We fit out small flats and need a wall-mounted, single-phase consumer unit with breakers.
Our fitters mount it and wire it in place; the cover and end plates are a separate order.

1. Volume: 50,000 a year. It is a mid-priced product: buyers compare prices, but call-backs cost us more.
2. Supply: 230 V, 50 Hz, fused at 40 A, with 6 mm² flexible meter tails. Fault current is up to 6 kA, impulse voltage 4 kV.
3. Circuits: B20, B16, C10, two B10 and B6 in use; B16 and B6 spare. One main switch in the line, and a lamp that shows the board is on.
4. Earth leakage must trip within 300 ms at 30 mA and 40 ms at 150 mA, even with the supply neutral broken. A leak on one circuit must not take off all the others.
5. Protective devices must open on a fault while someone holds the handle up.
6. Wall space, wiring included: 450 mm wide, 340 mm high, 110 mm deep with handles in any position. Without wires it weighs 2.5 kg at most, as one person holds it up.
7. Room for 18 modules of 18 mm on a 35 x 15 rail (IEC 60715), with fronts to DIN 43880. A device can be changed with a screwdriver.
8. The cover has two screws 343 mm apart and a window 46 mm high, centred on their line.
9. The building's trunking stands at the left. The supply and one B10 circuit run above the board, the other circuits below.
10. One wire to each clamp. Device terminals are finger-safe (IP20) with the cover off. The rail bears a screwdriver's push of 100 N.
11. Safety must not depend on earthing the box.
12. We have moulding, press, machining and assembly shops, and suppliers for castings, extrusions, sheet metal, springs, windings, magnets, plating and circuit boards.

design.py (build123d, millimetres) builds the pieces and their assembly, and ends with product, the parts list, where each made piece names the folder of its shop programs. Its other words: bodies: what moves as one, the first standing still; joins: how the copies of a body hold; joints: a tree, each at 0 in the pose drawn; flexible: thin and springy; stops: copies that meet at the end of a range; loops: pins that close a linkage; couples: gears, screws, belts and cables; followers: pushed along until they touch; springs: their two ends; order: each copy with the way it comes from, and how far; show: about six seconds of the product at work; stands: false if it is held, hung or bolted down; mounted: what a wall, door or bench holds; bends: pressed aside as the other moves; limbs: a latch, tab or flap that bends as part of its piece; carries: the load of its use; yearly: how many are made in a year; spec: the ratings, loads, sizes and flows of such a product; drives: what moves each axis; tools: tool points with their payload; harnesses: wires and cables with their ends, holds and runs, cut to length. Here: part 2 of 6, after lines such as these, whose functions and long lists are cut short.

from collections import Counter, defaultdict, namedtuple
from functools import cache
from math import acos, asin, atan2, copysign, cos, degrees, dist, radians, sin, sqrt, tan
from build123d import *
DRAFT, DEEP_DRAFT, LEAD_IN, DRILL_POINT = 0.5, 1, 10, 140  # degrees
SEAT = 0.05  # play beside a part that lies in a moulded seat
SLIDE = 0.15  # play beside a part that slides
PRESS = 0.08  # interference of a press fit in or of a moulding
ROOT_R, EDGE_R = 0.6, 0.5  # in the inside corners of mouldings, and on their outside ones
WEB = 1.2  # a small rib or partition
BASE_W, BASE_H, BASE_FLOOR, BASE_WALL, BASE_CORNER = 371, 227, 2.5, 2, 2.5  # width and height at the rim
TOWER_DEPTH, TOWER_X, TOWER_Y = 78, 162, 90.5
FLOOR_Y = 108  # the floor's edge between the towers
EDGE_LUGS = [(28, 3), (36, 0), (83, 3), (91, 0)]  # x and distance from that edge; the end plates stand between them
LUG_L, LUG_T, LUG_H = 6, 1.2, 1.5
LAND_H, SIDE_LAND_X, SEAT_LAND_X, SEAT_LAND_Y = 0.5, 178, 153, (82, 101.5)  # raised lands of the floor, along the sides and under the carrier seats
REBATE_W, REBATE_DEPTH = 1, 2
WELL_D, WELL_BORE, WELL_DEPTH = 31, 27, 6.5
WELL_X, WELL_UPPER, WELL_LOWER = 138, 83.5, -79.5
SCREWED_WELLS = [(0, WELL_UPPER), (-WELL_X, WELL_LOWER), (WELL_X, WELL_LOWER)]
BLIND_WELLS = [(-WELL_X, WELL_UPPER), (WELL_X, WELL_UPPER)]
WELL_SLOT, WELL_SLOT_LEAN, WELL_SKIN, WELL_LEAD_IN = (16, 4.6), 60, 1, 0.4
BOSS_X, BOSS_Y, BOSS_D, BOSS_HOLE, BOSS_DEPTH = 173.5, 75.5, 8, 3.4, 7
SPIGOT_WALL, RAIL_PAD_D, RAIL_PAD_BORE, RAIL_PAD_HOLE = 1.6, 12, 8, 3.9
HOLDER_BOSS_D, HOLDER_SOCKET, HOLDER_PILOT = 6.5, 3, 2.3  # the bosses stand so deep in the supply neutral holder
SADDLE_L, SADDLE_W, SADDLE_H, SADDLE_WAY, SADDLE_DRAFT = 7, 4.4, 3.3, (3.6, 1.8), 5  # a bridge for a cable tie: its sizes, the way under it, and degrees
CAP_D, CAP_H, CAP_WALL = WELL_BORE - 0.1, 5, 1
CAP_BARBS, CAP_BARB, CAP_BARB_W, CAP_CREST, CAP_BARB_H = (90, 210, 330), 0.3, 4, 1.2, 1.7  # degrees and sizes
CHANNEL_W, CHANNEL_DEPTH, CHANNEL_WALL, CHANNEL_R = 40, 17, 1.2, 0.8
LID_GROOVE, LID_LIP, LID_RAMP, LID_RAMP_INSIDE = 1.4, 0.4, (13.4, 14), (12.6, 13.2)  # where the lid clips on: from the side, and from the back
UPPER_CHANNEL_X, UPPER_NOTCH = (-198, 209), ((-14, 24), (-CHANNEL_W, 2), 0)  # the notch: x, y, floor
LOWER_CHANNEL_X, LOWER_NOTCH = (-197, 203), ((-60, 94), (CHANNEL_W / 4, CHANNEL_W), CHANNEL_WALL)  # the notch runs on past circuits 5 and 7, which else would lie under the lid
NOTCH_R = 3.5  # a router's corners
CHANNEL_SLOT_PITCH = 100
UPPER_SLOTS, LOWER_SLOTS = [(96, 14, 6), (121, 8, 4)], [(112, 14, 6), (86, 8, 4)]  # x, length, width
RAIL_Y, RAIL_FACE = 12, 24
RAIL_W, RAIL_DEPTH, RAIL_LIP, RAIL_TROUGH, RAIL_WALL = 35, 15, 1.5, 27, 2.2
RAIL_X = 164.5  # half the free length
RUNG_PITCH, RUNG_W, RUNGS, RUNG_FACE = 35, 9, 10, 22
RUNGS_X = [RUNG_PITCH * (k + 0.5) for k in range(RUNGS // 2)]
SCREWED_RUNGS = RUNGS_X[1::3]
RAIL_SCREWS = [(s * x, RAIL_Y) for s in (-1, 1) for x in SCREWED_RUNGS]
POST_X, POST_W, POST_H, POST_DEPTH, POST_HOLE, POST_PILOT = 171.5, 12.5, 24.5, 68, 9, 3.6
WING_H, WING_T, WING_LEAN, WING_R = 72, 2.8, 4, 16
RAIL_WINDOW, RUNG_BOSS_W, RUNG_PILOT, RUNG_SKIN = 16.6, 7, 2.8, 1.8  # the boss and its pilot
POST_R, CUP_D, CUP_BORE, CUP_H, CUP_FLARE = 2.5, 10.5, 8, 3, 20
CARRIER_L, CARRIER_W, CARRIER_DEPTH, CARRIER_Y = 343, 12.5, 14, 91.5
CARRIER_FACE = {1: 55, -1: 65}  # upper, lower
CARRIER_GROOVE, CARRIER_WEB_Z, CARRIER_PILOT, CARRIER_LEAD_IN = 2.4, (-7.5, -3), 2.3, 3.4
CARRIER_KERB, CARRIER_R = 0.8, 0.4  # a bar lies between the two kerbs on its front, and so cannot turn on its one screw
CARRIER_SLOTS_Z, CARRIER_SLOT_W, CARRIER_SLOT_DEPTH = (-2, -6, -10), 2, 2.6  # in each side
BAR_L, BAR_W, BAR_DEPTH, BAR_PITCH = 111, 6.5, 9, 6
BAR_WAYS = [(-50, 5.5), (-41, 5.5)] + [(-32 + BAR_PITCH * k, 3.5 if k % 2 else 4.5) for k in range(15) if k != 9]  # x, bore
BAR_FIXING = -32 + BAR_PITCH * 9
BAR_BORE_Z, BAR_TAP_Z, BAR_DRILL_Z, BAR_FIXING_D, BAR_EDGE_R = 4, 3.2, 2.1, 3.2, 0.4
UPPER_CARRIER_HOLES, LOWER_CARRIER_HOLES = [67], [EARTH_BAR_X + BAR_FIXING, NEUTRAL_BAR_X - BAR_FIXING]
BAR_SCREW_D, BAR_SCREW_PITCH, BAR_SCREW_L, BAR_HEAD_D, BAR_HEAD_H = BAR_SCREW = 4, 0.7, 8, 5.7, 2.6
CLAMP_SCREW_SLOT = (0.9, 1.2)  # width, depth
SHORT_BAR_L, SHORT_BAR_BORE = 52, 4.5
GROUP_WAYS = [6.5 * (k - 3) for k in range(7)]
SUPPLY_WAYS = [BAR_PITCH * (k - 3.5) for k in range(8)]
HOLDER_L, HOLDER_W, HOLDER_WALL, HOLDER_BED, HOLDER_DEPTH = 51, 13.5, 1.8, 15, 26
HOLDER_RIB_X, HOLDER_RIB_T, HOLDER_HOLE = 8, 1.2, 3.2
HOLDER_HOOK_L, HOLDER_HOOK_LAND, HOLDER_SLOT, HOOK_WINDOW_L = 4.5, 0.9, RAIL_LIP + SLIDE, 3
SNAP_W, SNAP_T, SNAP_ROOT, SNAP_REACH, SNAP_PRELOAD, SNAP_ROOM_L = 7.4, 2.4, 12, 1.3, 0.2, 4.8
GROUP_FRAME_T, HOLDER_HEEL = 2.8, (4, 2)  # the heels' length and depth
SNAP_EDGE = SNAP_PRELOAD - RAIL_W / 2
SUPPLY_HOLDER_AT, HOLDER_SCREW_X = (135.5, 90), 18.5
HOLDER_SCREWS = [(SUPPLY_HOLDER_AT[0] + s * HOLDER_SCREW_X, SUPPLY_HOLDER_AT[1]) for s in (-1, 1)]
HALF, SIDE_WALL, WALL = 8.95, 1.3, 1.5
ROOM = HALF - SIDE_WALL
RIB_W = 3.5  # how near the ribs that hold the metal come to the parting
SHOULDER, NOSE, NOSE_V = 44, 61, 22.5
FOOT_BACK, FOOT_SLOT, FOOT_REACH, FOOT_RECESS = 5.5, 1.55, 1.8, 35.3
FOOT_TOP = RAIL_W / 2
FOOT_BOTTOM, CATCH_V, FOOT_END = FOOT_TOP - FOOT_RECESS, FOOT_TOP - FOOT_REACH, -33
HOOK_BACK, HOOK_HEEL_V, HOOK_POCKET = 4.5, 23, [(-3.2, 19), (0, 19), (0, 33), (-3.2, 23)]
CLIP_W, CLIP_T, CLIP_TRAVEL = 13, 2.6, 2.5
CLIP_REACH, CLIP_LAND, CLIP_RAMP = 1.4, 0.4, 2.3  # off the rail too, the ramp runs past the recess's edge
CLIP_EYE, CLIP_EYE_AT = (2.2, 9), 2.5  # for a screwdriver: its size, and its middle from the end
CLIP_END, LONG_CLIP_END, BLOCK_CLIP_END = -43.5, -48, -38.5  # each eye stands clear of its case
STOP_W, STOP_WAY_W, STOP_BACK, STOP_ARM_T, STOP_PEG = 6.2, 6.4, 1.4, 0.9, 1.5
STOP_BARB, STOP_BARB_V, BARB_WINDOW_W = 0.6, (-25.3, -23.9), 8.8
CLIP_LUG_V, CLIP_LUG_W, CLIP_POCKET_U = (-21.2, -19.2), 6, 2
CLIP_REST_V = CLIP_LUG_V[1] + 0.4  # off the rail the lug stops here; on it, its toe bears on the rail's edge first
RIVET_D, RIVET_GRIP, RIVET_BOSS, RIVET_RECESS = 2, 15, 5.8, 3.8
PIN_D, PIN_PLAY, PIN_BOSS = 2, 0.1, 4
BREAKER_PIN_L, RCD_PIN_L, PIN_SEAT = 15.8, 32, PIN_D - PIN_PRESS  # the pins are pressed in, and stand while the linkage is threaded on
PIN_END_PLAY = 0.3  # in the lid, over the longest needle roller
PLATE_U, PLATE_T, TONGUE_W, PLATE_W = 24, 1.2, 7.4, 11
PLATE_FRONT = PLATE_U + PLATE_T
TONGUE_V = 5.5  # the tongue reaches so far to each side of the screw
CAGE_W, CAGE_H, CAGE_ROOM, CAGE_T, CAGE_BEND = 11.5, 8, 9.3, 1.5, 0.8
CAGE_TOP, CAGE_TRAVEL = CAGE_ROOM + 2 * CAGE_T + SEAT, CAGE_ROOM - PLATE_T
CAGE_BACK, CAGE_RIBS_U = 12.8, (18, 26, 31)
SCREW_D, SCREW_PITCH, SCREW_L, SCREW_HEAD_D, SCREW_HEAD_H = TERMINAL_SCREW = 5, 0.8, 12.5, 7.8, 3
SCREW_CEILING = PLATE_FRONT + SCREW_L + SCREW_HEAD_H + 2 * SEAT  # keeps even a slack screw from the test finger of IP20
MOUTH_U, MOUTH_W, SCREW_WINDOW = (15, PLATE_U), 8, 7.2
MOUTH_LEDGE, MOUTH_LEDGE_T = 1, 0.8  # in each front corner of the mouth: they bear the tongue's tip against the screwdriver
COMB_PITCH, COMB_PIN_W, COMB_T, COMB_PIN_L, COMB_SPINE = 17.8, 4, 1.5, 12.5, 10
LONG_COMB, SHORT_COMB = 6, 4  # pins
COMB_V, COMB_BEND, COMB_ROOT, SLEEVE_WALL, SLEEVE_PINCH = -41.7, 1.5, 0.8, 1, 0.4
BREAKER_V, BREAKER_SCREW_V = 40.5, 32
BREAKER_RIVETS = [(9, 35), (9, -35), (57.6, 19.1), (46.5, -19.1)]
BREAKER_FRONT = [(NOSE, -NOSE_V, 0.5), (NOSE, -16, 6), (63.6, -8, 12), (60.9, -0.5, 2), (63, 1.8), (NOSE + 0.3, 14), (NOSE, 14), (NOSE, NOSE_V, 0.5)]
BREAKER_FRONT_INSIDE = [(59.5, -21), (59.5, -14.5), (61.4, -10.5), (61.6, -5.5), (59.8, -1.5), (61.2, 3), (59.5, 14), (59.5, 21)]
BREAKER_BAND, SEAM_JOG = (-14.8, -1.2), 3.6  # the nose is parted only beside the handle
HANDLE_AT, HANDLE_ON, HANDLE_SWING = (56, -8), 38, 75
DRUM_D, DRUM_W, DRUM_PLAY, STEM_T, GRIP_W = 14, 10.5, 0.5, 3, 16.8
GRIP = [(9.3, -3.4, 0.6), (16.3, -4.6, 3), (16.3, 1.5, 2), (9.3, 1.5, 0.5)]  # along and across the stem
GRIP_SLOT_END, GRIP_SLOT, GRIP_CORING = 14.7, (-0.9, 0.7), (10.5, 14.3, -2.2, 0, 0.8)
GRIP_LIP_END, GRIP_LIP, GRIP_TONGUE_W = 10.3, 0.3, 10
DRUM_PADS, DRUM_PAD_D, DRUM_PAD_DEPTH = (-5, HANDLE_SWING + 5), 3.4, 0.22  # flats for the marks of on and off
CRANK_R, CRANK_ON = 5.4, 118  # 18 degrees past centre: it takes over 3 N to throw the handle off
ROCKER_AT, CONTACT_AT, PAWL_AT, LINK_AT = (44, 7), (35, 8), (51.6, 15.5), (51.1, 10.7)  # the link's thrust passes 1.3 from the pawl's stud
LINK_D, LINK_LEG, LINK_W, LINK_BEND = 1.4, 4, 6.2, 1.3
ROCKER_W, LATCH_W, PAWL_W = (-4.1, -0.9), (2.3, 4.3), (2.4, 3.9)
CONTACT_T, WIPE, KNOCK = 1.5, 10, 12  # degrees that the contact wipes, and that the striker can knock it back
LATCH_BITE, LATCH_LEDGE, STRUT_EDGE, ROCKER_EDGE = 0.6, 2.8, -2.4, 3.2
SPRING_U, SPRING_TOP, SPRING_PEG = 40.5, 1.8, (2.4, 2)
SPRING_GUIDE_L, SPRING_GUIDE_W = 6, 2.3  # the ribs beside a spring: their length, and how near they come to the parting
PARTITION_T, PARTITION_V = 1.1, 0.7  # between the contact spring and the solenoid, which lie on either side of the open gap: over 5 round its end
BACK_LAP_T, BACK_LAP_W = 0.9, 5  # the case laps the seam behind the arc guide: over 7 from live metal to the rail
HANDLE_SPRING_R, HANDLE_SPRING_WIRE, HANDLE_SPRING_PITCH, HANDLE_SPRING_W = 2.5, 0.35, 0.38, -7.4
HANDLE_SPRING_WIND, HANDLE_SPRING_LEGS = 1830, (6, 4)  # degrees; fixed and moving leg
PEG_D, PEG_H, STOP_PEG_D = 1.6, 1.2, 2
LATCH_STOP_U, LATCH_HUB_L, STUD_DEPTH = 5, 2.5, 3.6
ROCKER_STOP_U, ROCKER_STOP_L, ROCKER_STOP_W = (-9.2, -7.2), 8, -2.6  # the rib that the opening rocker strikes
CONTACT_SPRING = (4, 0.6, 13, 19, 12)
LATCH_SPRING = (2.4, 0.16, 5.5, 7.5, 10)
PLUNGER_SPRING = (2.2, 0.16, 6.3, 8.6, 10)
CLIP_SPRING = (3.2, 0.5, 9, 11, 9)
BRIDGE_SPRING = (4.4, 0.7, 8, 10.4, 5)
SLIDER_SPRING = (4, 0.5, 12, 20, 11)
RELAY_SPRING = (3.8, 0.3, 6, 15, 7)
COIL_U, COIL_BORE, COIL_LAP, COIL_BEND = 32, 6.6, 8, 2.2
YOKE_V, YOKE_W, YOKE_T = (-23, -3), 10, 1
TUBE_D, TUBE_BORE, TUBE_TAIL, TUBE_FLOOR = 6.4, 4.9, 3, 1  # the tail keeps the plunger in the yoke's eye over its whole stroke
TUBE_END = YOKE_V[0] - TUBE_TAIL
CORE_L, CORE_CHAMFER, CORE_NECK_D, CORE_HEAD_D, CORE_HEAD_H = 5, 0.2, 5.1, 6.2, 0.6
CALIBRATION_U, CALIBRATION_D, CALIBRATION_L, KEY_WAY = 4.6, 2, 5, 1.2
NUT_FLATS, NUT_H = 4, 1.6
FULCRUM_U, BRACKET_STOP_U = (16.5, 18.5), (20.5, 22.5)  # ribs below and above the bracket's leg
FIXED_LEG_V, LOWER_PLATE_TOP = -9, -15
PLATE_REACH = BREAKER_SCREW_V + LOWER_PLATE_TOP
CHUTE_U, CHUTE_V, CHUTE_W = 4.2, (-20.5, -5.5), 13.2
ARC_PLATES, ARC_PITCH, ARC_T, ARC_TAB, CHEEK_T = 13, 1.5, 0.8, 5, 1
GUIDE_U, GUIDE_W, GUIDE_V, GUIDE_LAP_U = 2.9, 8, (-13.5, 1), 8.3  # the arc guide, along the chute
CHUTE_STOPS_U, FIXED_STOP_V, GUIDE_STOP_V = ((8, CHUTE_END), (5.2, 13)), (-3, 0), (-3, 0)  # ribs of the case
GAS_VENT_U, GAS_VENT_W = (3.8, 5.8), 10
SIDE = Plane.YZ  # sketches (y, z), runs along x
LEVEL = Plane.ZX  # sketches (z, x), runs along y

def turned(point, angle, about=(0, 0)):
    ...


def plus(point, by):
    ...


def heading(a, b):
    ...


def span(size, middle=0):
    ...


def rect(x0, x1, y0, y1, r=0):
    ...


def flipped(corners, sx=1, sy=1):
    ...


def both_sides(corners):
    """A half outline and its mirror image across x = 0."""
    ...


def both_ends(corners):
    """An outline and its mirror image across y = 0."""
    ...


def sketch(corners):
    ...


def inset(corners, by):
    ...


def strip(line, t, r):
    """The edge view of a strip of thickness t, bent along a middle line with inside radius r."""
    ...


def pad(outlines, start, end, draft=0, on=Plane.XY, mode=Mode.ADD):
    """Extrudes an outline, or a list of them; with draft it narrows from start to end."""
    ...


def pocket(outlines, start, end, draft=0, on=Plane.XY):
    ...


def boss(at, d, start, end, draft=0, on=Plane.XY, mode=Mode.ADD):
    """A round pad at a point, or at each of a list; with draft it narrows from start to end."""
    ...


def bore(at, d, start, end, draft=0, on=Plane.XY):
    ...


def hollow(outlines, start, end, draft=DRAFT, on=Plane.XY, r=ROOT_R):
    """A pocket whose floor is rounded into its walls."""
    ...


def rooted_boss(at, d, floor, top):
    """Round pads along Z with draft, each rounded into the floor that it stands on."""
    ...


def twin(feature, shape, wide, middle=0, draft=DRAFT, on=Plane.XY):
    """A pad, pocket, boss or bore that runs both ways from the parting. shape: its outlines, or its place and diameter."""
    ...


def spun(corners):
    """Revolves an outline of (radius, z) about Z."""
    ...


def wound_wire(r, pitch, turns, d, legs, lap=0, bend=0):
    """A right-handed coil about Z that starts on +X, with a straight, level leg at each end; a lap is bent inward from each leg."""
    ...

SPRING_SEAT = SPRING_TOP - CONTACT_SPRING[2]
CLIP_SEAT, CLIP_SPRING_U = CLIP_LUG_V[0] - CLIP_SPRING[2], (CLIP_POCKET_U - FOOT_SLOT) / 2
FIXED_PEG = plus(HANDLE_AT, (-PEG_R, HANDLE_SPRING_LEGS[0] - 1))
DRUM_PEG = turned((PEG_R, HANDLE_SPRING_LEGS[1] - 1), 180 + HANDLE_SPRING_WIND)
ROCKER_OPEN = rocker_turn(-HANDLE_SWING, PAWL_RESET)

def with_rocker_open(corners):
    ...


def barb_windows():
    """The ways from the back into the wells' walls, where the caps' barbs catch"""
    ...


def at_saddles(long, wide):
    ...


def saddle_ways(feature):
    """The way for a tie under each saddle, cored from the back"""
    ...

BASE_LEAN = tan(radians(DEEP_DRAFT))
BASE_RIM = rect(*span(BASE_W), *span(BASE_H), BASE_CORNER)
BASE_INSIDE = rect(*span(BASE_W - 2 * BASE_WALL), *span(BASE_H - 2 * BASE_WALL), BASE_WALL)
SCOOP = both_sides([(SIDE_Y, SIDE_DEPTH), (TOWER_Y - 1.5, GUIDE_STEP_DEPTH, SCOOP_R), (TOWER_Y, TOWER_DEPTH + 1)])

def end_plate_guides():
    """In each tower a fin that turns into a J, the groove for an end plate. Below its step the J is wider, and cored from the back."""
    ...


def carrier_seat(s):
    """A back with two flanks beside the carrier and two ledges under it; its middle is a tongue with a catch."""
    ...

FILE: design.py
def make_base():
    x, y, rail_back = BASE_W / 2, BASE_H / 2, RAIL_FACE - RAIL_DEPTH
    rebate = Plane((x - TOWER_DEPTH * BASE_LEAN - REBATE_W, 0, 0), x_dir=(0, 1, 0), z_dir=(1, 0, -BASE_LEAN))
    land = [(SIDE_LAND_X, SEAT_LAND_Y[0]), (SEAT_LAND_X, SEAT_LAND_Y[0]), (SEAT_LAND_X, SEAT_LAND_Y[1]), (x - BASE_WALL, SEAT_LAND_Y[1])]
    spigot = inset(rect(RAIL_X, RAIL_X + POST_W, *span(POST_H, RAIL_Y), RAIL_WALL + SPIGOT_WALL + ROOT_R), RAIL_WALL + SLIDE)
    slot, wells, bosses = rect(*span(WELL_SLOT[0]), *span(WELL_SLOT[1]), WELL_SLOT[1] / 2), SCREWED_WELLS + BLIND_WELLS, [(BOSS_X, BOSS_Y), (BOSS_X, -BOSS_Y)]
    with BuildPart() as base:
        pad(BASE_RIM, TOWER_DEPTH, 0, DEEP_DRAFT)
        hollow(BASE_INSIDE, TOWER_DEPTH, BASE_FLOOR, DEEP_DRAFT)
        split(bisect_by=Plane.YZ, keep=Keep.TOP)
        pocket(SCOOP, TOWER_X, x + 1, on=SIDE)
        pocket(inset(SCOOP, -REBATE_DEPTH), 0, -BASE_WALL, on=rebate)  # for the cover
        pocket(both_ends(rect(-TOWER_X, TOWER_X, FLOOR_Y, 2 * y)), TOWER_DEPTH, 0, DEEP_DRAFT)  # openings for the end plates
        pad([lug for at, back in EDGE_LUGS for lug in both_ends(rect(*span(LUG_L, at), *span(LUG_T, FLOOR_Y - back)))], BASE_FLOOR, BASE_FLOOR + LUG_H, DEEP_DRAFT)
        pad(land + flipped(land, sy=-1)[::-1], BASE_FLOOR, BASE_FLOOR + LAND_H)
        end_plate_guides()
        for s in CARRIER_FACE:
            carrier_seat(s)
        rooted_boss(bosses, BOSS_D, BASE_FLOOR, BOSS_DEPTH)
        bore(bosses, BOSS_HOLE, BOSS_DEPTH, BASE_FLOOR, DEEP_DRAFT)
        # spigot in the rail's post
        pad(spigot, BASE_FLOOR, rail_back, DEEP_DRAFT)
        pocket(inset(spigot, SPIGOT_WALL), rail_back, BASE_FLOOR, DEEP_DRAFT)
        mirror(about=Plane.YZ)
        rooted_boss(RAIL_SCREWS, RAIL_PAD_D, BASE_FLOOR, rail_back)  # hollow pads under the rail
        bore(RAIL_SCREWS, RAIL_PAD_BORE, 0, rail_back - BASE_FLOOR, DEEP_DRAFT)
        bore(RAIL_SCREWS, RAIL_PAD_HOLE, 0, rail_back)
        rooted_boss(wells, WELL_D, BASE_FLOOR, WELL_DEPTH)
        bore(wells, WELL_BORE, WELL_DEPTH, BASE_FLOOR)
        bore(wells, WELL_BORE + WELL_LEAD_IN, WELL_DEPTH, BASE_FLOOR + CAP_BARB_H, LEAD_IN)
        pocket(barb_windows(), 0, BASE_FLOOR + CAP_BARB_H, DEEP_DRAFT)
        for group, skin in ((SCREWED_WELLS, 0), (BLIND_WELLS, WELL_SKIN)):
            pocket([[plus(turned(c, -WELL_SLOT_LEAN * at[0] / WELL_X), at) for c in slot] for at in group], BASE_FLOOR, skin)
        boss(HOLDER_SCREWS, HOLDER_BOSS_D, BASE_FLOOR, WELL_DEPTH + HOLDER_SOCKET, DEEP_DRAFT)  # under the supply neutral holder
        bore(HOLDER_SCREWS, HOLDER_PILOT, WELL_DEPTH + HOLDER_SOCKET, BASE_FLOOR / 2)
        pad(at_saddles(SADDLE_L, SADDLE_W), BASE_FLOOR, BASE_FLOOR + SADDLE_H, SADDLE_DRAFT)  # tie saddles
        saddle_ways(pocket)
    return base.part


def make_cap():
    """Its barbs slope both ways: a thumb presses it in, and a fingernail lifts it out."""
    r, tip = CAP_D / 2, WELL_BORE / 2 + CAP_BARB
    barb = [(r - 0.6, 0), (r - 0.35, 0), (tip, CAP_CREST), (r, CAP_BARB_H), (r - 0.6, CAP_BARB_H)]
    with BuildPart() as cap:
        spun([(r - CAP_WALL, 0), (r - 0.15, 0), (r, CAP_CREST), (r - 0.1, CAP_H, 1), (0, CAP_H), (0, CAP_H - CAP_WALL), (r - CAP_WALL - 0.1, CAP_H - CAP_WALL, 0.4)])
        for angle in CAP_BARBS:
            pad(barb, *span(CAP_BARB_W), on=Plane.XZ.rotated((0, 0, angle)))
    return cap.part


WING_FACE = Plane((RAIL_X - 0.3, 0, BASE_FLOOR), x_dir=(0, 1, 0), z_dir=(1, 0, tan(radians(DRAFT))))  # leans towards the devices


def make_rail():
    back, lip, inner = RAIL_FACE - RAIL_DEPTH, RAIL_FACE - RAIL_LIP, RAIL_TROUGH / 2 - RAIL_WALL
    web = [(RAIL_W / 2, RAIL_FACE), (RAIL_W / 2, lip), (RAIL_TROUGH / 2, lip, ROOT_R), (RAIL_TROUGH / 2 - SLIDE, back),
           (RAIL_WINDOW / 2, back), (RAIL_WINDOW / 2, back + RAIL_WALL), (inner - SLIDE, back + RAIL_WALL, ROOT_R), (RAIL_TROUGH / 2 - RAIL_LIP, RAIL_FACE)]
    wing = both_sides([(WING_H / 2, 0), (WING_H / 2 - WING_LEAN, RAIL_FACE + 1 - BASE_FLOOR, WING_R)])
    with BuildPart() as rail:
        extrude(WING_FACE * sketch(wing), amount=WING_T, dir=(1, 0, 0))
        pocket(rect(0, RAIL_X + 0.5, *span(RAIL_TROUGH - RAIL_WALL)), RAIL_FACE + 1, back + RAIL_WALL, DRAFT)
        pad([web, flipped(web, sx=-1)], 0, RAIL_X + 1, on=SIDE)
        for x in RUNGS_X:  # hollow rungs, some with a boss for a screw
            corings = [(-inner, -RUNG_BOSS_W / 2), (RUNG_BOSS_W / 2, inner)] if x in SCREWED_RUNGS else [(-inner, inner)]
            pad(rect(*span(RUNG_W, x), *span(RAIL_TROUGH - 2)), back, RUNG_FACE, DEEP_DRAFT)
            hollow([rect(*span(RUNG_W - 2 * RAIL_WALL, x), *y, 2 * ROOT_R) for y in corings], back, RUNG_FACE - RAIL_WALL, DEEP_DRAFT)
        bore([(x, 0) for x in SCREWED_RUNGS], RUNG_PILOT, back, RUNG_FACE - RUNG_SKIN, DRAFT)
        pad(rect(RAIL_X, RAIL_X + POST_W, *span(POST_H), POST_R), BASE_FLOOR, POST_DEPTH, DEEP_DRAFT)
        hollow(rect(RAIL_X + RAIL_WALL, RAIL_X + 2 * POST_W, *span(POST_H - 2 * RAIL_WALL), 3 * ROOT_R + SLIDE), BASE_FLOOR, POST_DEPTH - RAIL_WALL, DEEP_DRAFT)  # open towards the base's side
        boss((POST_X, 0), POST_PILOT + 2 * WALL, POST_DEPTH - 1, POST_DEPTH - POST_HOLE, DEEP_DRAFT)  # the cover's screw cuts its thread here
        pad(rect(RAIL_X + RAIL_WALL, POST_X, *span(WALL)), POST_DEPTH - 1, POST_DEPTH - POST_HOLE, DEEP_DRAFT)
        boss((POST_X, 0), CUP_D, POST_DEPTH - 0.5, POST_DEPTH + CUP_H, 2 * DEEP_DRAFT)  # cup for the cover's screw
        bore((POST_X, 0), CUP_BORE, POST_DEPTH + CUP_H, POST_DEPTH, CUP_FLARE)
        bore((POST_X, 0), POST_PILOT, POST_DEPTH, POST_DEPTH - POST_HOLE, DRAFT)
        mirror(about=Plane.YZ)
    return rail.part


def channel_section():
    y, t, top = CHANNEL_W / 2, CHANNEL_WALL, CHANNEL_DEPTH
    groove, lip = y - LID_GROOVE, y - LID_LIP
    return both_sides([(y, 0, CHANNEL_R), (y, LID_RAMP[0]), (groove, LID_RAMP[1]), (groove, top - t), (lip, top - t), (lip, top, LID_LIP),
                       (groove - t, top, ROOT_R), (groove - t, LID_RAMP_INSIDE[1]), (y - t, LID_RAMP_INSIDE[0]), (y - t, t, EDGE_R)])


def channel_slots(length, slots):
    """Middle, length and width of each fixing slot."""
    row = [(first + CHANNEL_SLOT_PITCH * k, long, wide) for first, long, wide in slots for k in range(-3, 2)]
    return [(x, long, wide) for x, long, wide in row if length[0] + long / 2 + 3 < x < length[1] - long / 2 - 3]


def channel(length, slots, notch_x, notch_y, notch_floor):
    with BuildPart() as trough:
        pad(channel_section(), *length, on=SIDE)
        pocket([rect(*span(long, x), *span(wide), wide / 2) for x, long, wide in channel_slots(length, slots)], 0, CHANNEL_WALL)
        pocket(rect(*notch_x, *notch_y, NOTCH_R), notch_floor, CHANNEL_DEPTH)
    return trough.part


def make_upper_channel():
    return channel(UPPER_CHANNEL_X, UPPER_SLOTS, *UPPER_NOTCH)


def make_lower_channel():
    return channel(LOWER_CHANNEL_X, LOWER_SLOTS, *LOWER_NOTCH)


def carrier_section():
    """Ribbed, with a screw groove in front and behind; the bars' bed is z = 0."""
    y, g, r, bed = CARRIER_W / 2, CARRIER_GROOVE / 2, CARRIER_R, BAR_W / 2 + SLIDE
    half = [(g, CARRIER_WEB_Z[1]), (g, 0, r), (bed, 0), (bed, CARRIER_KERB), (y, CARRIER_KERB, r)]
    for z in CARRIER_SLOTS_Z:
        half += [(y, z), (y - CARRIER_SLOT_DEPTH, z, EDGE_R), (y - CARRIER_SLOT_DEPTH, z - CARRIER_SLOT_W, EDGE_R), (y, z - CARRIER_SLOT_W)]
    return both_sides(half + [(y, -CARRIER_DEPTH, r), (g, -CARRIER_DEPTH, r), (g, CARRIER_WEB_Z[0])])


def carrier(holes):
    with BuildPart() as profile:
        pad(carrier_section(), *span(CARRIER_L), on=SIDE)
        for x in holes:
            with Locations((x, 0)):
                CounterSinkHole(CARRIER_PILOT / 2, CARRIER_LEAD_IN / 2, counter_sink_angle=90)
    return profile.part


def make_upper_carrier():
    return carrier(UPPER_CARRIER_HOLES)


def make_lower_carrier():
    return carrier(LOWER_CARRIER_HOLES)


# ================================================================ Earth and neutral bars

BAR_SECTION = rect(*span(BAR_W), 0, BAR_DEPTH, BAR_EDGE_R)


def tapped(at, d, pitch, face, thread_end, drill_end, on=Plane.XY):
    """Blind threads, each with its tap drill and the drill's point."""
    bore(at, d, face, thread_end, on=on)
    bore(at, d - pitch, face, drill_end, on=on)
    with Locations([Plane(on.from_local_coords((x, y, drill_end)), z_dir=-on.z_dir) for x, y in at]):
        Cone((d - pitch) / 2, 0, (d - pitch) / 2 / tan(radians(DRILL_POINT / 2)), align=(Align.CENTER, Align.CENTER, Align.MIN), mode=Mode.SUBTRACT)


def brass_bar(length, ways, fixings=()):
    with BuildPart() as bar:
        pad(BAR_SECTION, *span(length), on=SIDE)
        for size in sorted({d for _, d in ways}):
            bore([(BAR_BORE_Z, x) for x, d in ways if d == size], size, *span(BAR_W), on=LEVEL)
        tapped([(x, 0) for x, _ in ways], BAR_SCREW_D, BAR_SCREW_PITCH, BAR_DEPTH, BAR_TAP_Z, BAR_DRILL_Z)
        for x in fixings:
            bore((x, 0), BAR_FIXING_D, 0, BAR_DEPTH)
    return bar.part


def make_long_bar():
    return brass_bar(BAR_L, BAR_WAYS, [BAR_FIXING])


def make_group_bar():
    return brass_bar(SHORT_BAR_L, [(x, SHORT_BAR_BORE) for x in GROUP_WAYS])


def make_supply_bar():
    return brass_bar(SHORT_BAR_L, [(x, SHORT_BAR_BORE) for x in SUPPLY_WAYS])


HOLDER_WINDOW = rect(*span(BAR_W - PRESS), HOLDER_BED, HOLDER_BED + BAR_DEPTH)
HOLDER_INSIDE = HOLDER_W - 2 * HOLDER_WALL
SNAP_ROOM = rect(SNAP_EDGE - SNAP_ROOM_L, SNAP_EDGE - SLIDE, *span(HOLDER_INSIDE))
HOLDER_HOOKS = [(FOOT_TOP, 1, HOLDER_INSIDE - 4 * SLIDE), (SNAP_EDGE, -1, SNAP_W)]  # the fixed and the sprung one: edge, side, width


def hook_window(edge, s, wide):
    return rect(edge, edge - s * HOOK_WINDOW_L, *span(wide + SLIDE))


def holder_trough(frame):
    """A ribbed trough with two end frames of that thickness. The bar is pushed through them, and its end screws then trap it. The back is z = 0."""
    between = span(HOLDER_L - 2 * frame)
    pad(rect(*span(HOLDER_L), *span(HOLDER_W)), 0, HOLDER_DEPTH, DRAFT)
    hollow(rect(*between, *span(HOLDER_INSIDE)), HOLDER_DEPTH, HOLDER_WALL)
    hollow(rect(*between, *span(2 * HOLDER_W)), HOLDER_DEPTH, HOLDER_BED)
    pad([rect(*span(HOLDER_RIB_T, x), *span(HOLDER_W - HOLDER_WALL)) for x in span(2 * HOLDER_RIB_X)], HOLDER_WALL, HOLDER_BED, DRAFT)
    pocket(HOLDER_WINDOW, *span(HOLDER_L), on=SIDE)


def make_group_holder():
    """For the IEC 60715 rail: a wide fixed hook, two heels that keep it hooked, and between them a snap arm that hangs from a cross wall.
    The arm pinches the rail's edge, and its catch is square: it holds a pull of 80 N on a wire, and only a screwdriver frees it."""
    with BuildPart() as holder:
        holder_trough(GROUP_FRAME_T)
        pad(both_ends(rect(FOOT_BOTTOM - HOLDER_HEEL[0], FOOT_BOTTOM, HOLDER_INSIDE / 2 + 2 * SLIDE, HOLDER_W / 2)), 0, -HOLDER_HEEL[1], 2 * DEEP_DRAFT)
        pocket(SNAP_ROOM, 0, SNAP_ROOT, DRAFT)
        pad(rect(SNAP_EDGE - SNAP_T, SNAP_EDGE - SLIDE, *span(HOLDER_W - HOLDER_WALL)), SNAP_ROOT, HOLDER_BED, DRAFT)
        for (edge, s, wide), reach, thick, root in zip(HOLDER_HOOKS, (FOOT_REACH, SNAP_REACH), (HOLDER_WALL, SNAP_T), (0, SNAP_ROOT)):
            lead_in = [(-HOLDER_SLOT - HOLDER_HOOK_LAND, -reach), (-HOLDER_HOOK_L, HOLDER_WALL / 4), (-HOLDER_HOOK_L, -reach)]
            pad(rect(edge - s * reach, edge + s * thick, *span(wide)), root, -HOLDER_HOOK_L, DRAFT)
            pocket([(z, edge + s * x) for z, x in lead_in], *span(HOLDER_W), on=LEVEL)
            pocket(hook_window(edge, s, wide), -HOLDER_SLOT, HOLDER_BED, -DRAFT)
    return holder.part


HOLDER_SOCKETS = [(x, 0) for x in span(2 * HOLDER_SCREW_X)]


def make_supply_holder():
    with BuildPart() as holder:
        holder_trough(HOLDER_WALL)
        boss(HOLDER_SOCKETS, HOLDER_W - HOLDER_WALL, HOLDER_WALL, HOLDER_SOCKET + HOLDER_WALL, DRAFT)
        bore(HOLDER_SOCKETS, HOLDER_BOSS_D + SLIDE, 0, HOLDER_SOCKET, DEEP_DRAFT)
        bore(HOLDER_SOCKETS, HOLDER_HOLE, 0, HOLDER_BED)
    return holder.part


def clamp_screw_outline(d, pitch, length, head_d, head_h, rolled=True):
    """Raised cheese head on a shank of the pitch diameter, which the thread is rolled up from."""
    r = (d - 0.65 * pitch) / 2
    thread = [(d / 2, pitch - length), (d / 2, -1.5 * pitch), (r, -1.5 * pitch)] if rolled else [(r, pitch / 2 - length)]
    return [(0, -length), (r - 0.25, -length), *thread, (r, 0, 0.2), (head_d / 2, 0, 0.2), (head_d / 2, head_h - 0.5, 0.6), (head_d / 4, head_h), (head_d / 10, 0.45 * head_h), (0, 0.25 * head_h)]


def clamp_screw_cross(head_d, head_h):
    """The cross recess: its outline and its floor."""
    tip, flank = 0.33 * head_d, 0.09 * head_d
    return [turned(c, 90 * k) for k in range(4) for c in ((tip, -flank), (tip, flank), (flank, flank))], 0.4 * head_h


def clamp_screw(d, pitch, length, head_d, head_h):
    with BuildPart() as screw:
        spun(clamp_screw_outline(d, pitch, length, head_d, head_h))
        pocket(*clamp_screw_cross(head_d, head_h), head_h)
        pocket(rect(*span(head_d), *span(CLAMP_SCREW_SLOT[0])), head_h, head_h - CLAMP_SCREW_SLOT[1])
    return screw.part


@cache
def make_bar_screw():
    return clamp_screw(*BAR_SCREW)

@cache
def make_terminal_screw():
    return clamp_screw(*TERMINAL_SCREW)


# ================================================================ Combs

COMB_SPINE_U = (PLATE_U - 2 * COMB_T - 1 - COMB_SPINE, PLATE_U - 2 * COMB_T - 1)
COMB_LINE = [(COMB_SPINE_U[0], COMB_V - COMB_T / 2), (PLATE_U - COMB_T / 2, COMB_V - COMB_T / 2), (PLATE_U - COMB_T / 2, COMB_V + COMB_PIN_L)]


def comb_length(pins):
    return COMB_PITCH * pins - 10


def sleeve_length(pins):
    return comb_length(pins) + 8


def comb_pins(pins):
    return [COMB_PITCH * (k - (pins - 1) / 2) for k in range(pins)]


def comb(pins):
    (back, front), ends = COMB_SPINE_U, span(comb_length(pins))
    roots = [(w + s * COMB_PIN_W / 2, front + up, 0 if up else COMB_ROOT) for w in comb_pins(pins) for s, up in ((-1, 0), (-1, 1), (1, 1), (1, 0))]
    with BuildPart() as bar:
        pad([(ends[0], back), (ends[0], front), *roots, (ends[1], front), (ends[1], back)], COMB_V - COMB_T, COMB_V, on=LEVEL)
        for w in comb_pins(pins):
            pad(strip(COMB_LINE, COMB_T, COMB_BEND), *span(COMB_PIN_W, w))
    return bar.part


def sleeve_section():
    """A flat C whose springy lip pinches the comb's spine against a bead; the pins stand in its slit."""
    (back, lip), (bead, pinch), floor, t = COMB_SPINE_U, span(COMB_T - SLEEVE_PINCH, COMB_V - COMB_T / 2), COMB_V - COMB_T, SLEEVE_WALL
    return [(back, floor), (back, COMB_V + SLIDE), (lip, pinch), (lip, pinch + t, 0.4), (back - t, COMB_V + SLIDE + t, 0.8), (back - t, floor - t, 0.8),
            (PLATE_U + t, floor - t, 0.8), (PLATE_U + t, COMB_V + t, 0.4), (PLATE_U, COMB_V + t), (PLATE_U, floor, 0.5), (lip, floor), (lip - t, bead), (lip - 3 * t, bead), (lip - 4 * t, floor)]


def comb_sleeve(pins):
    with BuildPart() as sleeve:
        pad(sleeve_section(), *span(sleeve_length(pins)))
    return sleeve.part


def make_long_comb():
    return comb(LONG_COMB)


def make_short_comb():
    return comb(SHORT_COMB)


def make_long_sleeve():
    return comb_sleeve(LONG_COMB)


def make_short_sleeve():
    return comb_sleeve(SHORT_COMB)


# ================================================================ Parts common to the devices

def hook_outline(top):
    """The fixed hook of the DIN foot."""
    return [(0, top), (-HOOK_BACK, min(top - 1, HOOK_HEEL_V), 1), (-HOOK_BACK, CATCH_V + 1), (-FOOT_SLOT - 1, CATCH_V), (-FOOT_SLOT - 0.3, CATCH_V), (-FOOT_SLOT, FOOT_TOP), (0, FOOT_TOP)]


def device_outline(top, front):
    heel = [(0, FOOT_BOTTOM), (-FOOT_BACK, FOOT_BOTTOM), (-FOOT_BACK, FOOT_END), (0, FOOT_END)]
    return [(0, -top, 0.5), (SHOULDER, -top, 0.5), (SHOULDER, -NOSE_V), *front, (SHOULDER, NOSE_V), (SHOULDER, top, 0.5), *hook_outline(top), *heel]


BARB_WINDOW = rect(STOP_BARB_V[0], STOP_BARB_V[1] + STOP_BARB, *span(BARB_WINDOW_W))
CLIP_SLOT_U = (-FOOT_SLOT - CLIP_T - SLIDE, SLIDE - FOOT_SLOT)
MOUTH = both_sides([(MOUTH_W / 2, MOUTH_U[0]), (MOUTH_W / 2, PLATE_U - MOUTH_LEDGE_T - MOUTH_LEDGE), *((MOUTH_W / 2 - MOUTH_LEDGE, u) for u in (PLATE_U - MOUTH_LEDGE_T, PLATE_U))])


def clip_way():
    """One case half's slot for the rail clip, with rooms for its lug and spring."""
    pocket(rect(*CLIP_SLOT_U, FOOT_END - 1, FOOT_BOTTOM + 1), 0, CLIP_W / 2 + SLIDE, DRAFT)
    pocket(rect(-FOOT_SLOT, CLIP_POCKET_U, CLIP_LUG_V[0] - CLIP_TRAVEL, CLIP_REST_V), 0, CLIP_LUG_W / 2 + SLIDE, DRAFT)
    pocket(rect(-FOOT_SLOT, 0, CLIP_LUG_V[0], FOOT_BOTTOM + 1), 0, CLIP_LUG_W / 2 + SLIDE, DRAFT)
    pocket(rect(-FOOT_SLOT, CLIP_POCKET_U, CLIP_SEAT, CLIP_LUG_V[1]), 0, CLIP_SPRING[0] / 2 + 0.1 + SLIDE, DRAFT)
    pocket(rect(CLIP_POCKET_U - WALL, CLIP_POCKET_U, CLIP_SEAT, CLIP_LUG_V[1]), 0, ROOM, DRAFT)  # cored out


def clip_slot(feature):
    feature(rect(*span(CLIP_W + 2 * SLIDE + 0.2), CLIP_SLOT_U[0] - 0.1, CLIP_SLOT_U[1] + 0.1), FOOT_END, FOOT_BOTTOM, DRAFT, on=LEVEL)


def clip_tunnel(feature):
    """The same way in a foot of one piece: it is open from below, and the clip stop shuts it."""
    clip_slot(feature)
    for u, v in ((CLIP_POCKET_U, CLIP_REST_V), (0, FOOT_BOTTOM)):
        feature(rect(*span(CLIP_LUG_W + 2 * SLIDE + 0.2), -FOOT_SLOT, u + SLIDE), FOOT_END, v, DRAFT, on=LEVEL)


def half_shell(top, screw_v, front, front_inside, rivets):
    """The lid's half of a one-module case, which is parted at w = 0."""
    cage = span(CAGE_H + 2 * (SLIDE + SEAT), screw_v)
    corners = [rect(WALL, CAGE_BACK - WALL, cage[0], top - WALL), rect(CLIP_POCKET_U + WALL, CAGE_BACK - WALL, -cage[0], WALL - top)]
    ends = [slot for u in ((CAGE_BACK, MOUTH_U[1]), (PLATE_FRONT + WALL, SHOULDER - WALL)) for slot in both_ends(rect(*u, cage[1] + SIDE_WALL, top - WALL))]
    pad(device_outline(top, front), 0, HALF, DRAFT)
    pocket([chamber(screw_v, front_inside), HOOK_POCKET, *ends], 0, ROOM, DRAFT)
    hollow([*corners, *both_ends(rect(CAGE_BACK, SCREW_CEILING, *cage))], 0, ROOM)
    pad([guide for u in CAGE_RIBS_U for guide in both_ends(rect(*span(WEB, u), *span(CAGE_H + 1, screw_v)))], ROOM, CAGE_W / 2 + SLIDE)
    for s in (1, -1):
        pocket(MOUTH, s * screw_v, s * (top + 1), on=LEVEL)
    pocket(both_ends(rect(PLATE_U - SEAT / 2, PLATE_FRONT + SEAT, screw_v - TONGUE_V - 1, screw_v + TONGUE_V + SEAT)), 0, TONGUE_W / 2 + SEAT, DRAFT)
    bore([(screw_v, 0), (-screw_v, 0)], SCREW_WINDOW, SCREW_CEILING - 0.5, SHOULDER + 1, on=SIDE)
    boss(rivets, RIVET_BOSS, ROOM, 0, DRAFT)
    bore(rivets, RIVET_D + PIN_PLAY, 0, HALF)
    bore(rivets, RIVET_RECESS, HALF, RIVET_GRIP / 2)
    clip_way()


def mirrored(half):
    with BuildPart() as other:
        add(half.mirror(Plane.XY))
    return other.part


def stepped_seam(half, screw_v, front_inside, rivets, lips):
    """The lid less its walls within the lips, and those walls, which belong to the case. A lip is (outline, how far it reaches)."""

    def room(play):
        with BuildPart(mode=Mode.PRIVATE) as walls:
            for outline, reach in lips:
                pad(inset(outline, -play), 0, reach + play)
            pocket(inset([c[:2] for c in chamber(screw_v, front_inside)], 2 * play), 0, HALF + 1, 0 if play else -DRAFT)
            bore(rivets, RIVET_RECESS + WEB - 2 * play, 0, HALF + 1, 0 if play else -DRAFT)
        return walls.part

    with BuildPart() as lid:
        add(half)
        add(room(SEAT), mode=Mode.SUBTRACT)
    return lid.part, half & room(0)


def chamber(screw_v, front):
    v, back, shoulder = screw_v - TONGUE_V, CLIP_POCKET_U + WALL, SHOULDER - WALL
    return [(back, -v), (shoulder, -v), (shoulder, WALL - NOSE_V, 1), *front, (shoulder, NOSE_V - WALL, 1), (shoulder, v), (WALL, v), (WALL, FOOT_BOTTOM), (back, FOOT_BOTTOM)]


def handle_window(pivot, on, swing):
    """The fan that the handle's stem sweeps; its edges are the stops."""
    edges = [turned((r, s * STEM_T / 2), angle) for r, s, angle in ((3, 1, on), (12, 1, on), (12, -1, on - swing), (3, -1, on - swing))]
    return [plus(c, pivot) for c in edges]


def long_bearing(land, ends):
    """A hub's bore: parallel over the land, and with draft from there to its ends."""
    bore((0, 0), PIN_D + PIN_PLAY, *land)
    for start, end in zip(land, ends):
        bore((0, 0), PIN_D + PIN_PLAY, start, end, -DRAFT)


def cored_drum(d, face, floor, angle, spoke=LINK_D + 2.4):
    """A ring-shaped recess in a drum's side, with a hub and a spoke at that angle."""
    bore((0, 0), d - 2 * WALL, face, floor, 1)
    boss((0, 0), PIN_D + 2 * WALL, floor, face, 1)
    pad([turned(c, angle) for c in rect(0, d / 2 - 0.8, *span(spoke))], floor, face, 1)


def pin_seat(at, face):
    boss(at, PIN_BOSS, ROOM, face, DRAFT)
    bore(at, PIN_SEAT, 0, BREAKER_PIN_L / 2 + SEAT)


def rail_clip(end):
    front, back, tip = -FOOT_SLOT, -FOOT_SLOT - CLIP_T, CLIP_REACH - RAIL_W / 2
    with BuildPart() as clip:
        pad([(front, end), (front, tip), (front - CLIP_LAND, tip), (back, tip - CLIP_RAMP), (back, end)], *span(CLIP_W))  # ramped catch for the IEC 60715 rail
        pad(rect(*CLIP_LUG_V, *span(CLIP_LUG_W)), front, CLIP_POCKET_U - 2 * SLIDE, DRAFT, on=SIDE)
        pad(rect(CLIP_LUG_V[0], -RAIL_W / 2, *span(CLIP_LUG_W)), front, -2 * SLIDE, DRAFT, on=SIDE)  # toe that pinches the rail
        pocket(rect(*span(CLIP_EYE[0], end + CLIP_EYE_AT), *span(CLIP_EYE[1]), EDGE_R), front, back, on=SIDE)
    return clip.part


def make_rail_clip():
    return rail_clip(CLIP_END)


def make_long_clip():
    return rail_clip(LONG_CLIP_END)


def make_block_clip():
    return rail_clip(BLOCK_CLIP_END)


def make_clip_stop():
    """Seats the clip's spring. Its peg ends the clip's travel, and the barb of each springy arm catches in the foot's side."""
    side, back, (catch, tip), deep = STOP_W / 2, FOOT_END + STOP_BACK, STOP_BARB_V, CLIP_POCKET_U + FOOT_SLOT - 2 * SEAT
    half = [(FOOT_END, side), (catch, side), (catch, side + STOP_BARB), (catch + 2 * SLIDE, side + STOP_BARB), (tip, side), (tip, side - STOP_ARM_T),
            (back, side - STOP_ARM_T, 2 * SLIDE), (back, CLIP_SPRING[0] / 2 - SLIDE, 2 * SLIDE), (CLIP_SEAT, CLIP_SPRING[0] / 2 - SLIDE)]
    with BuildPart() as stop:
        twin(pad, half + flipped(half, sy=-1)[::-1], deep, CLIP_SPRING_U, on=SIDE)
        twin(pad, rect(back, CLIP_LUG_V[0] - CLIP_TRAVEL, *span(STOP_PEG)), STOP_PEG, CLIP_SPRING_U, on=SIDE)
    return stop.part


def cage_line():
    w, t = (CAGE_W - CAGE_T) / 2, CAGE_T
    inner, outer = CAGE_ROOM + t / 2, CAGE_TOP - t / 2
    return [(w - t, inner), (-w, inner), (-w, -t / 2), (w, -t / 2), (w, outer), (t / 2 - w, outer)]


def make_cage():
    """A strip folded to a box and tapped through its lap; the clamping face is x = 0."""
    with BuildPart() as cage:
        pad(strip(cage_line(), CAGE_T, CAGE_BEND), *span(CAGE_H), on=LEVEL)
        bore((0, 0), SCREW_D, CAGE_ROOM - 1, CAGE_TOP, on=SIDE)
    return cage.part


def plate_outline(reach):
    """The tongue lies about 0, and the plate runs on to reach."""
    half = [(-TONGUE_V, TONGUE_W / 2, 0.6), (TONGUE_V + SLIDE, TONGUE_W / 2, 0.3), (TONGUE_V + SLIDE, PLATE_W / 2, 0.6), (reach, PLATE_W / 2, 0.6)]
    return half + flipped(half, sy=-1)[::-1]


def flat_plate(reach):
    with BuildPart() as plate:
        pad(plate_outline(reach), 0, PLATE_T, on=SIDE)
    return plate.part


def make_terminal_plate():
    return flat_plate(PLATE_REACH)


def coil_spring(outer, wire, length, *_):
    with BuildPart() as spring:
        boss((0, 0), outer, 0, length)
        bore((0, 0), outer - 2 * wire, 0, length)
    return spring.part


def make_contact_spring():
    return coil_spring(*CONTACT_SPRING)


def open_spring_ends():
    """Where the contact spring lies while the breaker is off."""
    top = turned(turned((SPRING_U, SPRING_TOP), WIPE, CONTACT_AT), ROCKER_OPEN, ROCKER_AT)
    lean = heading((SPRING_U, SPRING_SEAT), top) - 90
    rim = CONTACT_SPRING[0] / 2
    return (SPRING_U, SPRING_SEAT + rim * sin(radians(lean))), (top[0], top[1] - rim * tan(radians(lean - ROCKER_OPEN - WIPE)))


def make_open_contact_spring():
    return coil_spring(*CONTACT_SPRING[:2], dist(*open_spring_ends()))


def make_latch_spring():
    return coil_spring(*LATCH_SPRING)


def make_plunger_spring():
    return coil_spring(*PLUNGER_SPRING)


def make_clip_spring():
    return coil_spring(*CLIP_SPRING)


def make_bridge_spring():
    return coil_spring(*BRIDGE_SPRING)


def make_slider_spring():
    return coil_spring(*SLIDER_SPRING)


def make_relay_spring():
    return coil_spring(*RELAY_SPRING)


def handle_spring(wind):
    with BuildPart() as spring:
        wound_wire(HANDLE_SPRING_R, HANDLE_SPRING_PITCH, wind / 360, HANDLE_SPRING_WIRE, HANDLE_SPRING_LEGS)
    return spring.part


def make_handle_spring():
    return handle_spring(HANDLE_SPRING_WIND)


def make_open_handle_spring():
    return handle_spring(HANDLE_SPRING_WIND - HANDLE_SWING)


# ================================================================ Breaker

@cache
def breaker_half():
    yoke, drum, wall = span(YOKE_W + 2 * SEAT, COIL_U), DRUM_W / 2 + SLIDE, BREAKER_SCREW_V - TONGUE_V + EDGE_R
    core, cup, guide = YOKE_V[1] + CORE_HEAD_H, SPRING_U + CONTACT_SPRING[0] / 2 + 2 * SLIDE, GUIDE_U + ARC_T / 2 + SEAT
    behind, before, nut = (PLATE_U - WEB, PLATE_U - SEAT), (PLATE_FRONT + SEAT, yoke[0]), CALIBRATION_U + NUT_FLATS / 2 + SEAT
    ribs = {  # by how near they come to the parting
        PLATE_W / 2 + SEAT: [rect(*span(PLATE_T + ARC_T, PLATE_MIDDLE), -wall, 0)],  # under the plates' edges
        GAS_VENT_W / 2: [rect(*u, v + s * SEAT, v + s * WEB) for u, v, s in zip(CHUTE_STOPS_U, CHUTE_V, (-1, 1))],  # arc chute
        RIB_W: [rect(*behind, *FIXED_STOP_V), rect(*before, *FIXED_STOP_V), rect(PLATE_U - SLIDE, yoke[0], LOWER_PLATE_TOP + SEAT, FIXED_LEG_V - SEAT),  # fixed contact
                rect(*behind, -wall, YOKE_V[0]), rect(*before, -wall, YOKE_V[0] + YOKE_T),  # lower plate
                rect(*span(YOKE_W + WEB, COIL_U), YOKE_V[0] - WEB, YOKE_V[0] - SEAT),  # yoke
                rect(guide, guide + SIDE_WALL, *GUIDE_STOP_V), rect(*FULCRUM_U, BRACKET_FACES[0] - 2 * WALL, BRACKET_FACES[0])],  # arc guide, bimetal bracket
        SPRING_GUIDE_W: [rect(*span(WEB, SPRING_U), SPRING_SEAT - 1, SPRING_SEAT + SPRING_GUIDE_L),  # contact spring
                         rect(*span(WALL, COIL_U), -wall, TUBE_END - SEAT), rect(*span(TUBE_D, COIL_U), core + SEAT, core + WEB)],  # tube and pole core
        0: [rect(yoke[1] + PIN_PLAY, cup + SIDE_WALL, SPRING_SEAT - WALL, SPRING_SEAT), rect(cup, cup + PARTITION_T, SPRING_SEAT - 1, SPRING_SEAT + SPRING_PEG[1]),  # its seat
            rect(*BRACKET_STOP_U, BRACKET_FACES[1], wall), rect(nut, nut + WALL, wall - EDGE_R - NUT_H, wall)]}  # bimetal bracket, calibration nut
    with BuildPart() as half:
        half_shell(BREAKER_V, BREAKER_SCREW_V, BREAKER_FRONT, BREAKER_FRONT_INSIDE, BREAKER_RIVETS)
        bore(HANDLE_AT, DRUM_D + DRUM_PLAY, 0, drum, DRAFT)
        pocket(handle_window(HANDLE_AT, HANDLE_ON, HANDLE_SWING), 0, drum, DRAFT)
        pin_seat(HANDLE_AT, drum)
        pin_seat(ROCKER_AT, LATCH_W[1] + LATCH_HUB_L + PIN_PLAY)
        pocket(rect(*GAS_VENT_U, -BREAKER_V - 1, 1 - wall), 0, GAS_VENT_W / 2, DRAFT)  # vent behind the arc chute
        for size, end in ((CALIBRATION_D + 2 * SLIDE, wall + WALL), (KEY_WAY, BREAKER_V + 1)):  # ways for the calibration screw and its key
            pocket(rect(*span(size, CALIBRATION_U), wall - 1, end), 0, size / 2)
        for w, outlines in ribs.items():
            pad(outlines, ROOM, w, DRAFT)
    return half.part


@cache
def breaker_seam():
    lips = [(rect(SHOULDER, NOSE + 5, v, s * (NOSE_V + 1)), HALF) for s, v in zip((-1, 1), BREAKER_BAND)]
    jog = (rect(SHOULDER - 2 * WALL, SHOULDER + 1, NOSE_V - 2 * WALL, BREAKER_SCREW_V - TONGUE_V - 0.5), SEAM_JOG)
    return stepped_seam(breaker_half(), BREAKER_SCREW_V, BREAKER_FRONT_INSIDE, BREAKER_RIVETS, [*lips, jog])


PARTITION_U = COIL_U + YOKE_W / 2 + SEAT
PARTITION = rect(PARTITION_U, PARTITION_U + PARTITION_T, YOKE_V[0] - WEB, PARTITION_V)
BACK_LAP = rect(WALL + SEAT, WALL + SEAT + BACK_LAP_T, FOOT_BOTTOM + SEAT, BREAKER_SCREW_V - TONGUE_V - SEAT)


def make_breaker_case():
    shell, lips = mirrored(breaker_half()), breaker_seam()[1]
    with BuildPart() as case:
        add([shell, *lips.solids()])
        # walls that reach across the seam into the lid, and the rocker's bearing
        pad(PARTITION, -ROOM, ROOM - SEAT, DRAFT)
        pad(BACK_LAP, 0, BACK_LAP_W, DRAFT)
        pad(rect(WALL / 2, BACK_LAP[1][0], FOOT_BOTTOM - EDGE_R, BREAKER_SCREW_V - TONGUE_V + EDGE_R), 0, -ROOM, -DRAFT)
        boss(ROCKER_AT, PIN_BOSS, -ROOM, ROCKER_W[0] - PIN_PLAY, DRAFT)
        bore(ROCKER_AT, PIN_SEAT, 0, -ROOM)
        boss(FIXED_PEG, PEG_D, -ROOM, PEG_H - ROOM)  # for the handle's spring
        pad(with_rocker_open(rect(*ROCKER_STOP_U, ROCKER_EDGE, ROCKER_EDGE + ROCKER_STOP_L)), -ROOM, ROCKER_STOP_W, DRAFT)
    return case.part


def make_breaker_lid():
    half = breaker_seam()[0]
    with BuildPart() as lid:
        add(half)
        pocket(inset(PARTITION, -SEAT), 0, ROOM, DRAFT)
        bore([HANDLE_AT, ROCKER_AT], PIN_D, 0, BREAKER_PIN_L / 2 + PIN_END_PLAY)
    return lid.part


DRUM_SPOKES = {-1: (heading((0, 0), DRUM_PEG), PEG_D + 0.4), 1: (CRANK_ON, LINK_D + 2.4)}  # by side: angle and width


def drum_features(w0, w1, turn=0):
    """Crank hole, spring peg and the two round position pads of a handle's drum."""
    boss(turned(DRUM_PEG, turn), PEG_D, (w0 + w1) / 2, w0 - 1)
    bore(turned((CRANK_R, 0), CRANK_ON + turn), LINK_D + PIN_PLAY, w1, w1 - LINK_LEG)
    for angle in DRUM_PADS:
        bore((0, (w0 + w1) / 2), DRUM_PAD_D, DRUM_D / 2 - DRUM_PAD_DEPTH, DRUM_D, on=SIDE.rotated((0, 0, angle + turn)))


GRIP_ROOT = GRIP[0][0] - EDGE_R
GRIP_TONGUE = [(GRIP_ROOT, GRIP_SLOT[0]), *((GRIP_SLOT_END, a, ROOT_R) for a in GRIP_SLOT), (GRIP_LIP_END, GRIP_SLOT[1]), *((r, GRIP_SLOT[1] - GRIP_LIP) for r in (GRIP_LIP_END, GRIP_ROOT))]
GRIP_KEY = rect(GRIP_ROOT, GRIP_LIP_END, SEAT - STEM_T / 2, 0)


def make_breaker_handle():
    with BuildPart() as handle:
        twin(boss, ((0, 0), DRUM_D), DRUM_W)
        twin(pad, [turned(c, HANDLE_ON) for c in rect(0, GRIP[0][0], *span(STEM_T))], DRUM_W)
        for outline in (GRIP_TONGUE, GRIP_KEY):
            pad([turned(c, HANDLE_ON) for c in outline], *span(GRIP_TONGUE_W))
        for s, spoke in DRUM_SPOKES.items():
            cored_drum(DRUM_D, s * DRUM_W / 2, s * WALL / 2, *spoke)
        drum_features(*span(DRUM_W))
        bore((0, 0), PIN_D + PIN_PLAY, *span(DRUM_W))
    return handle.part
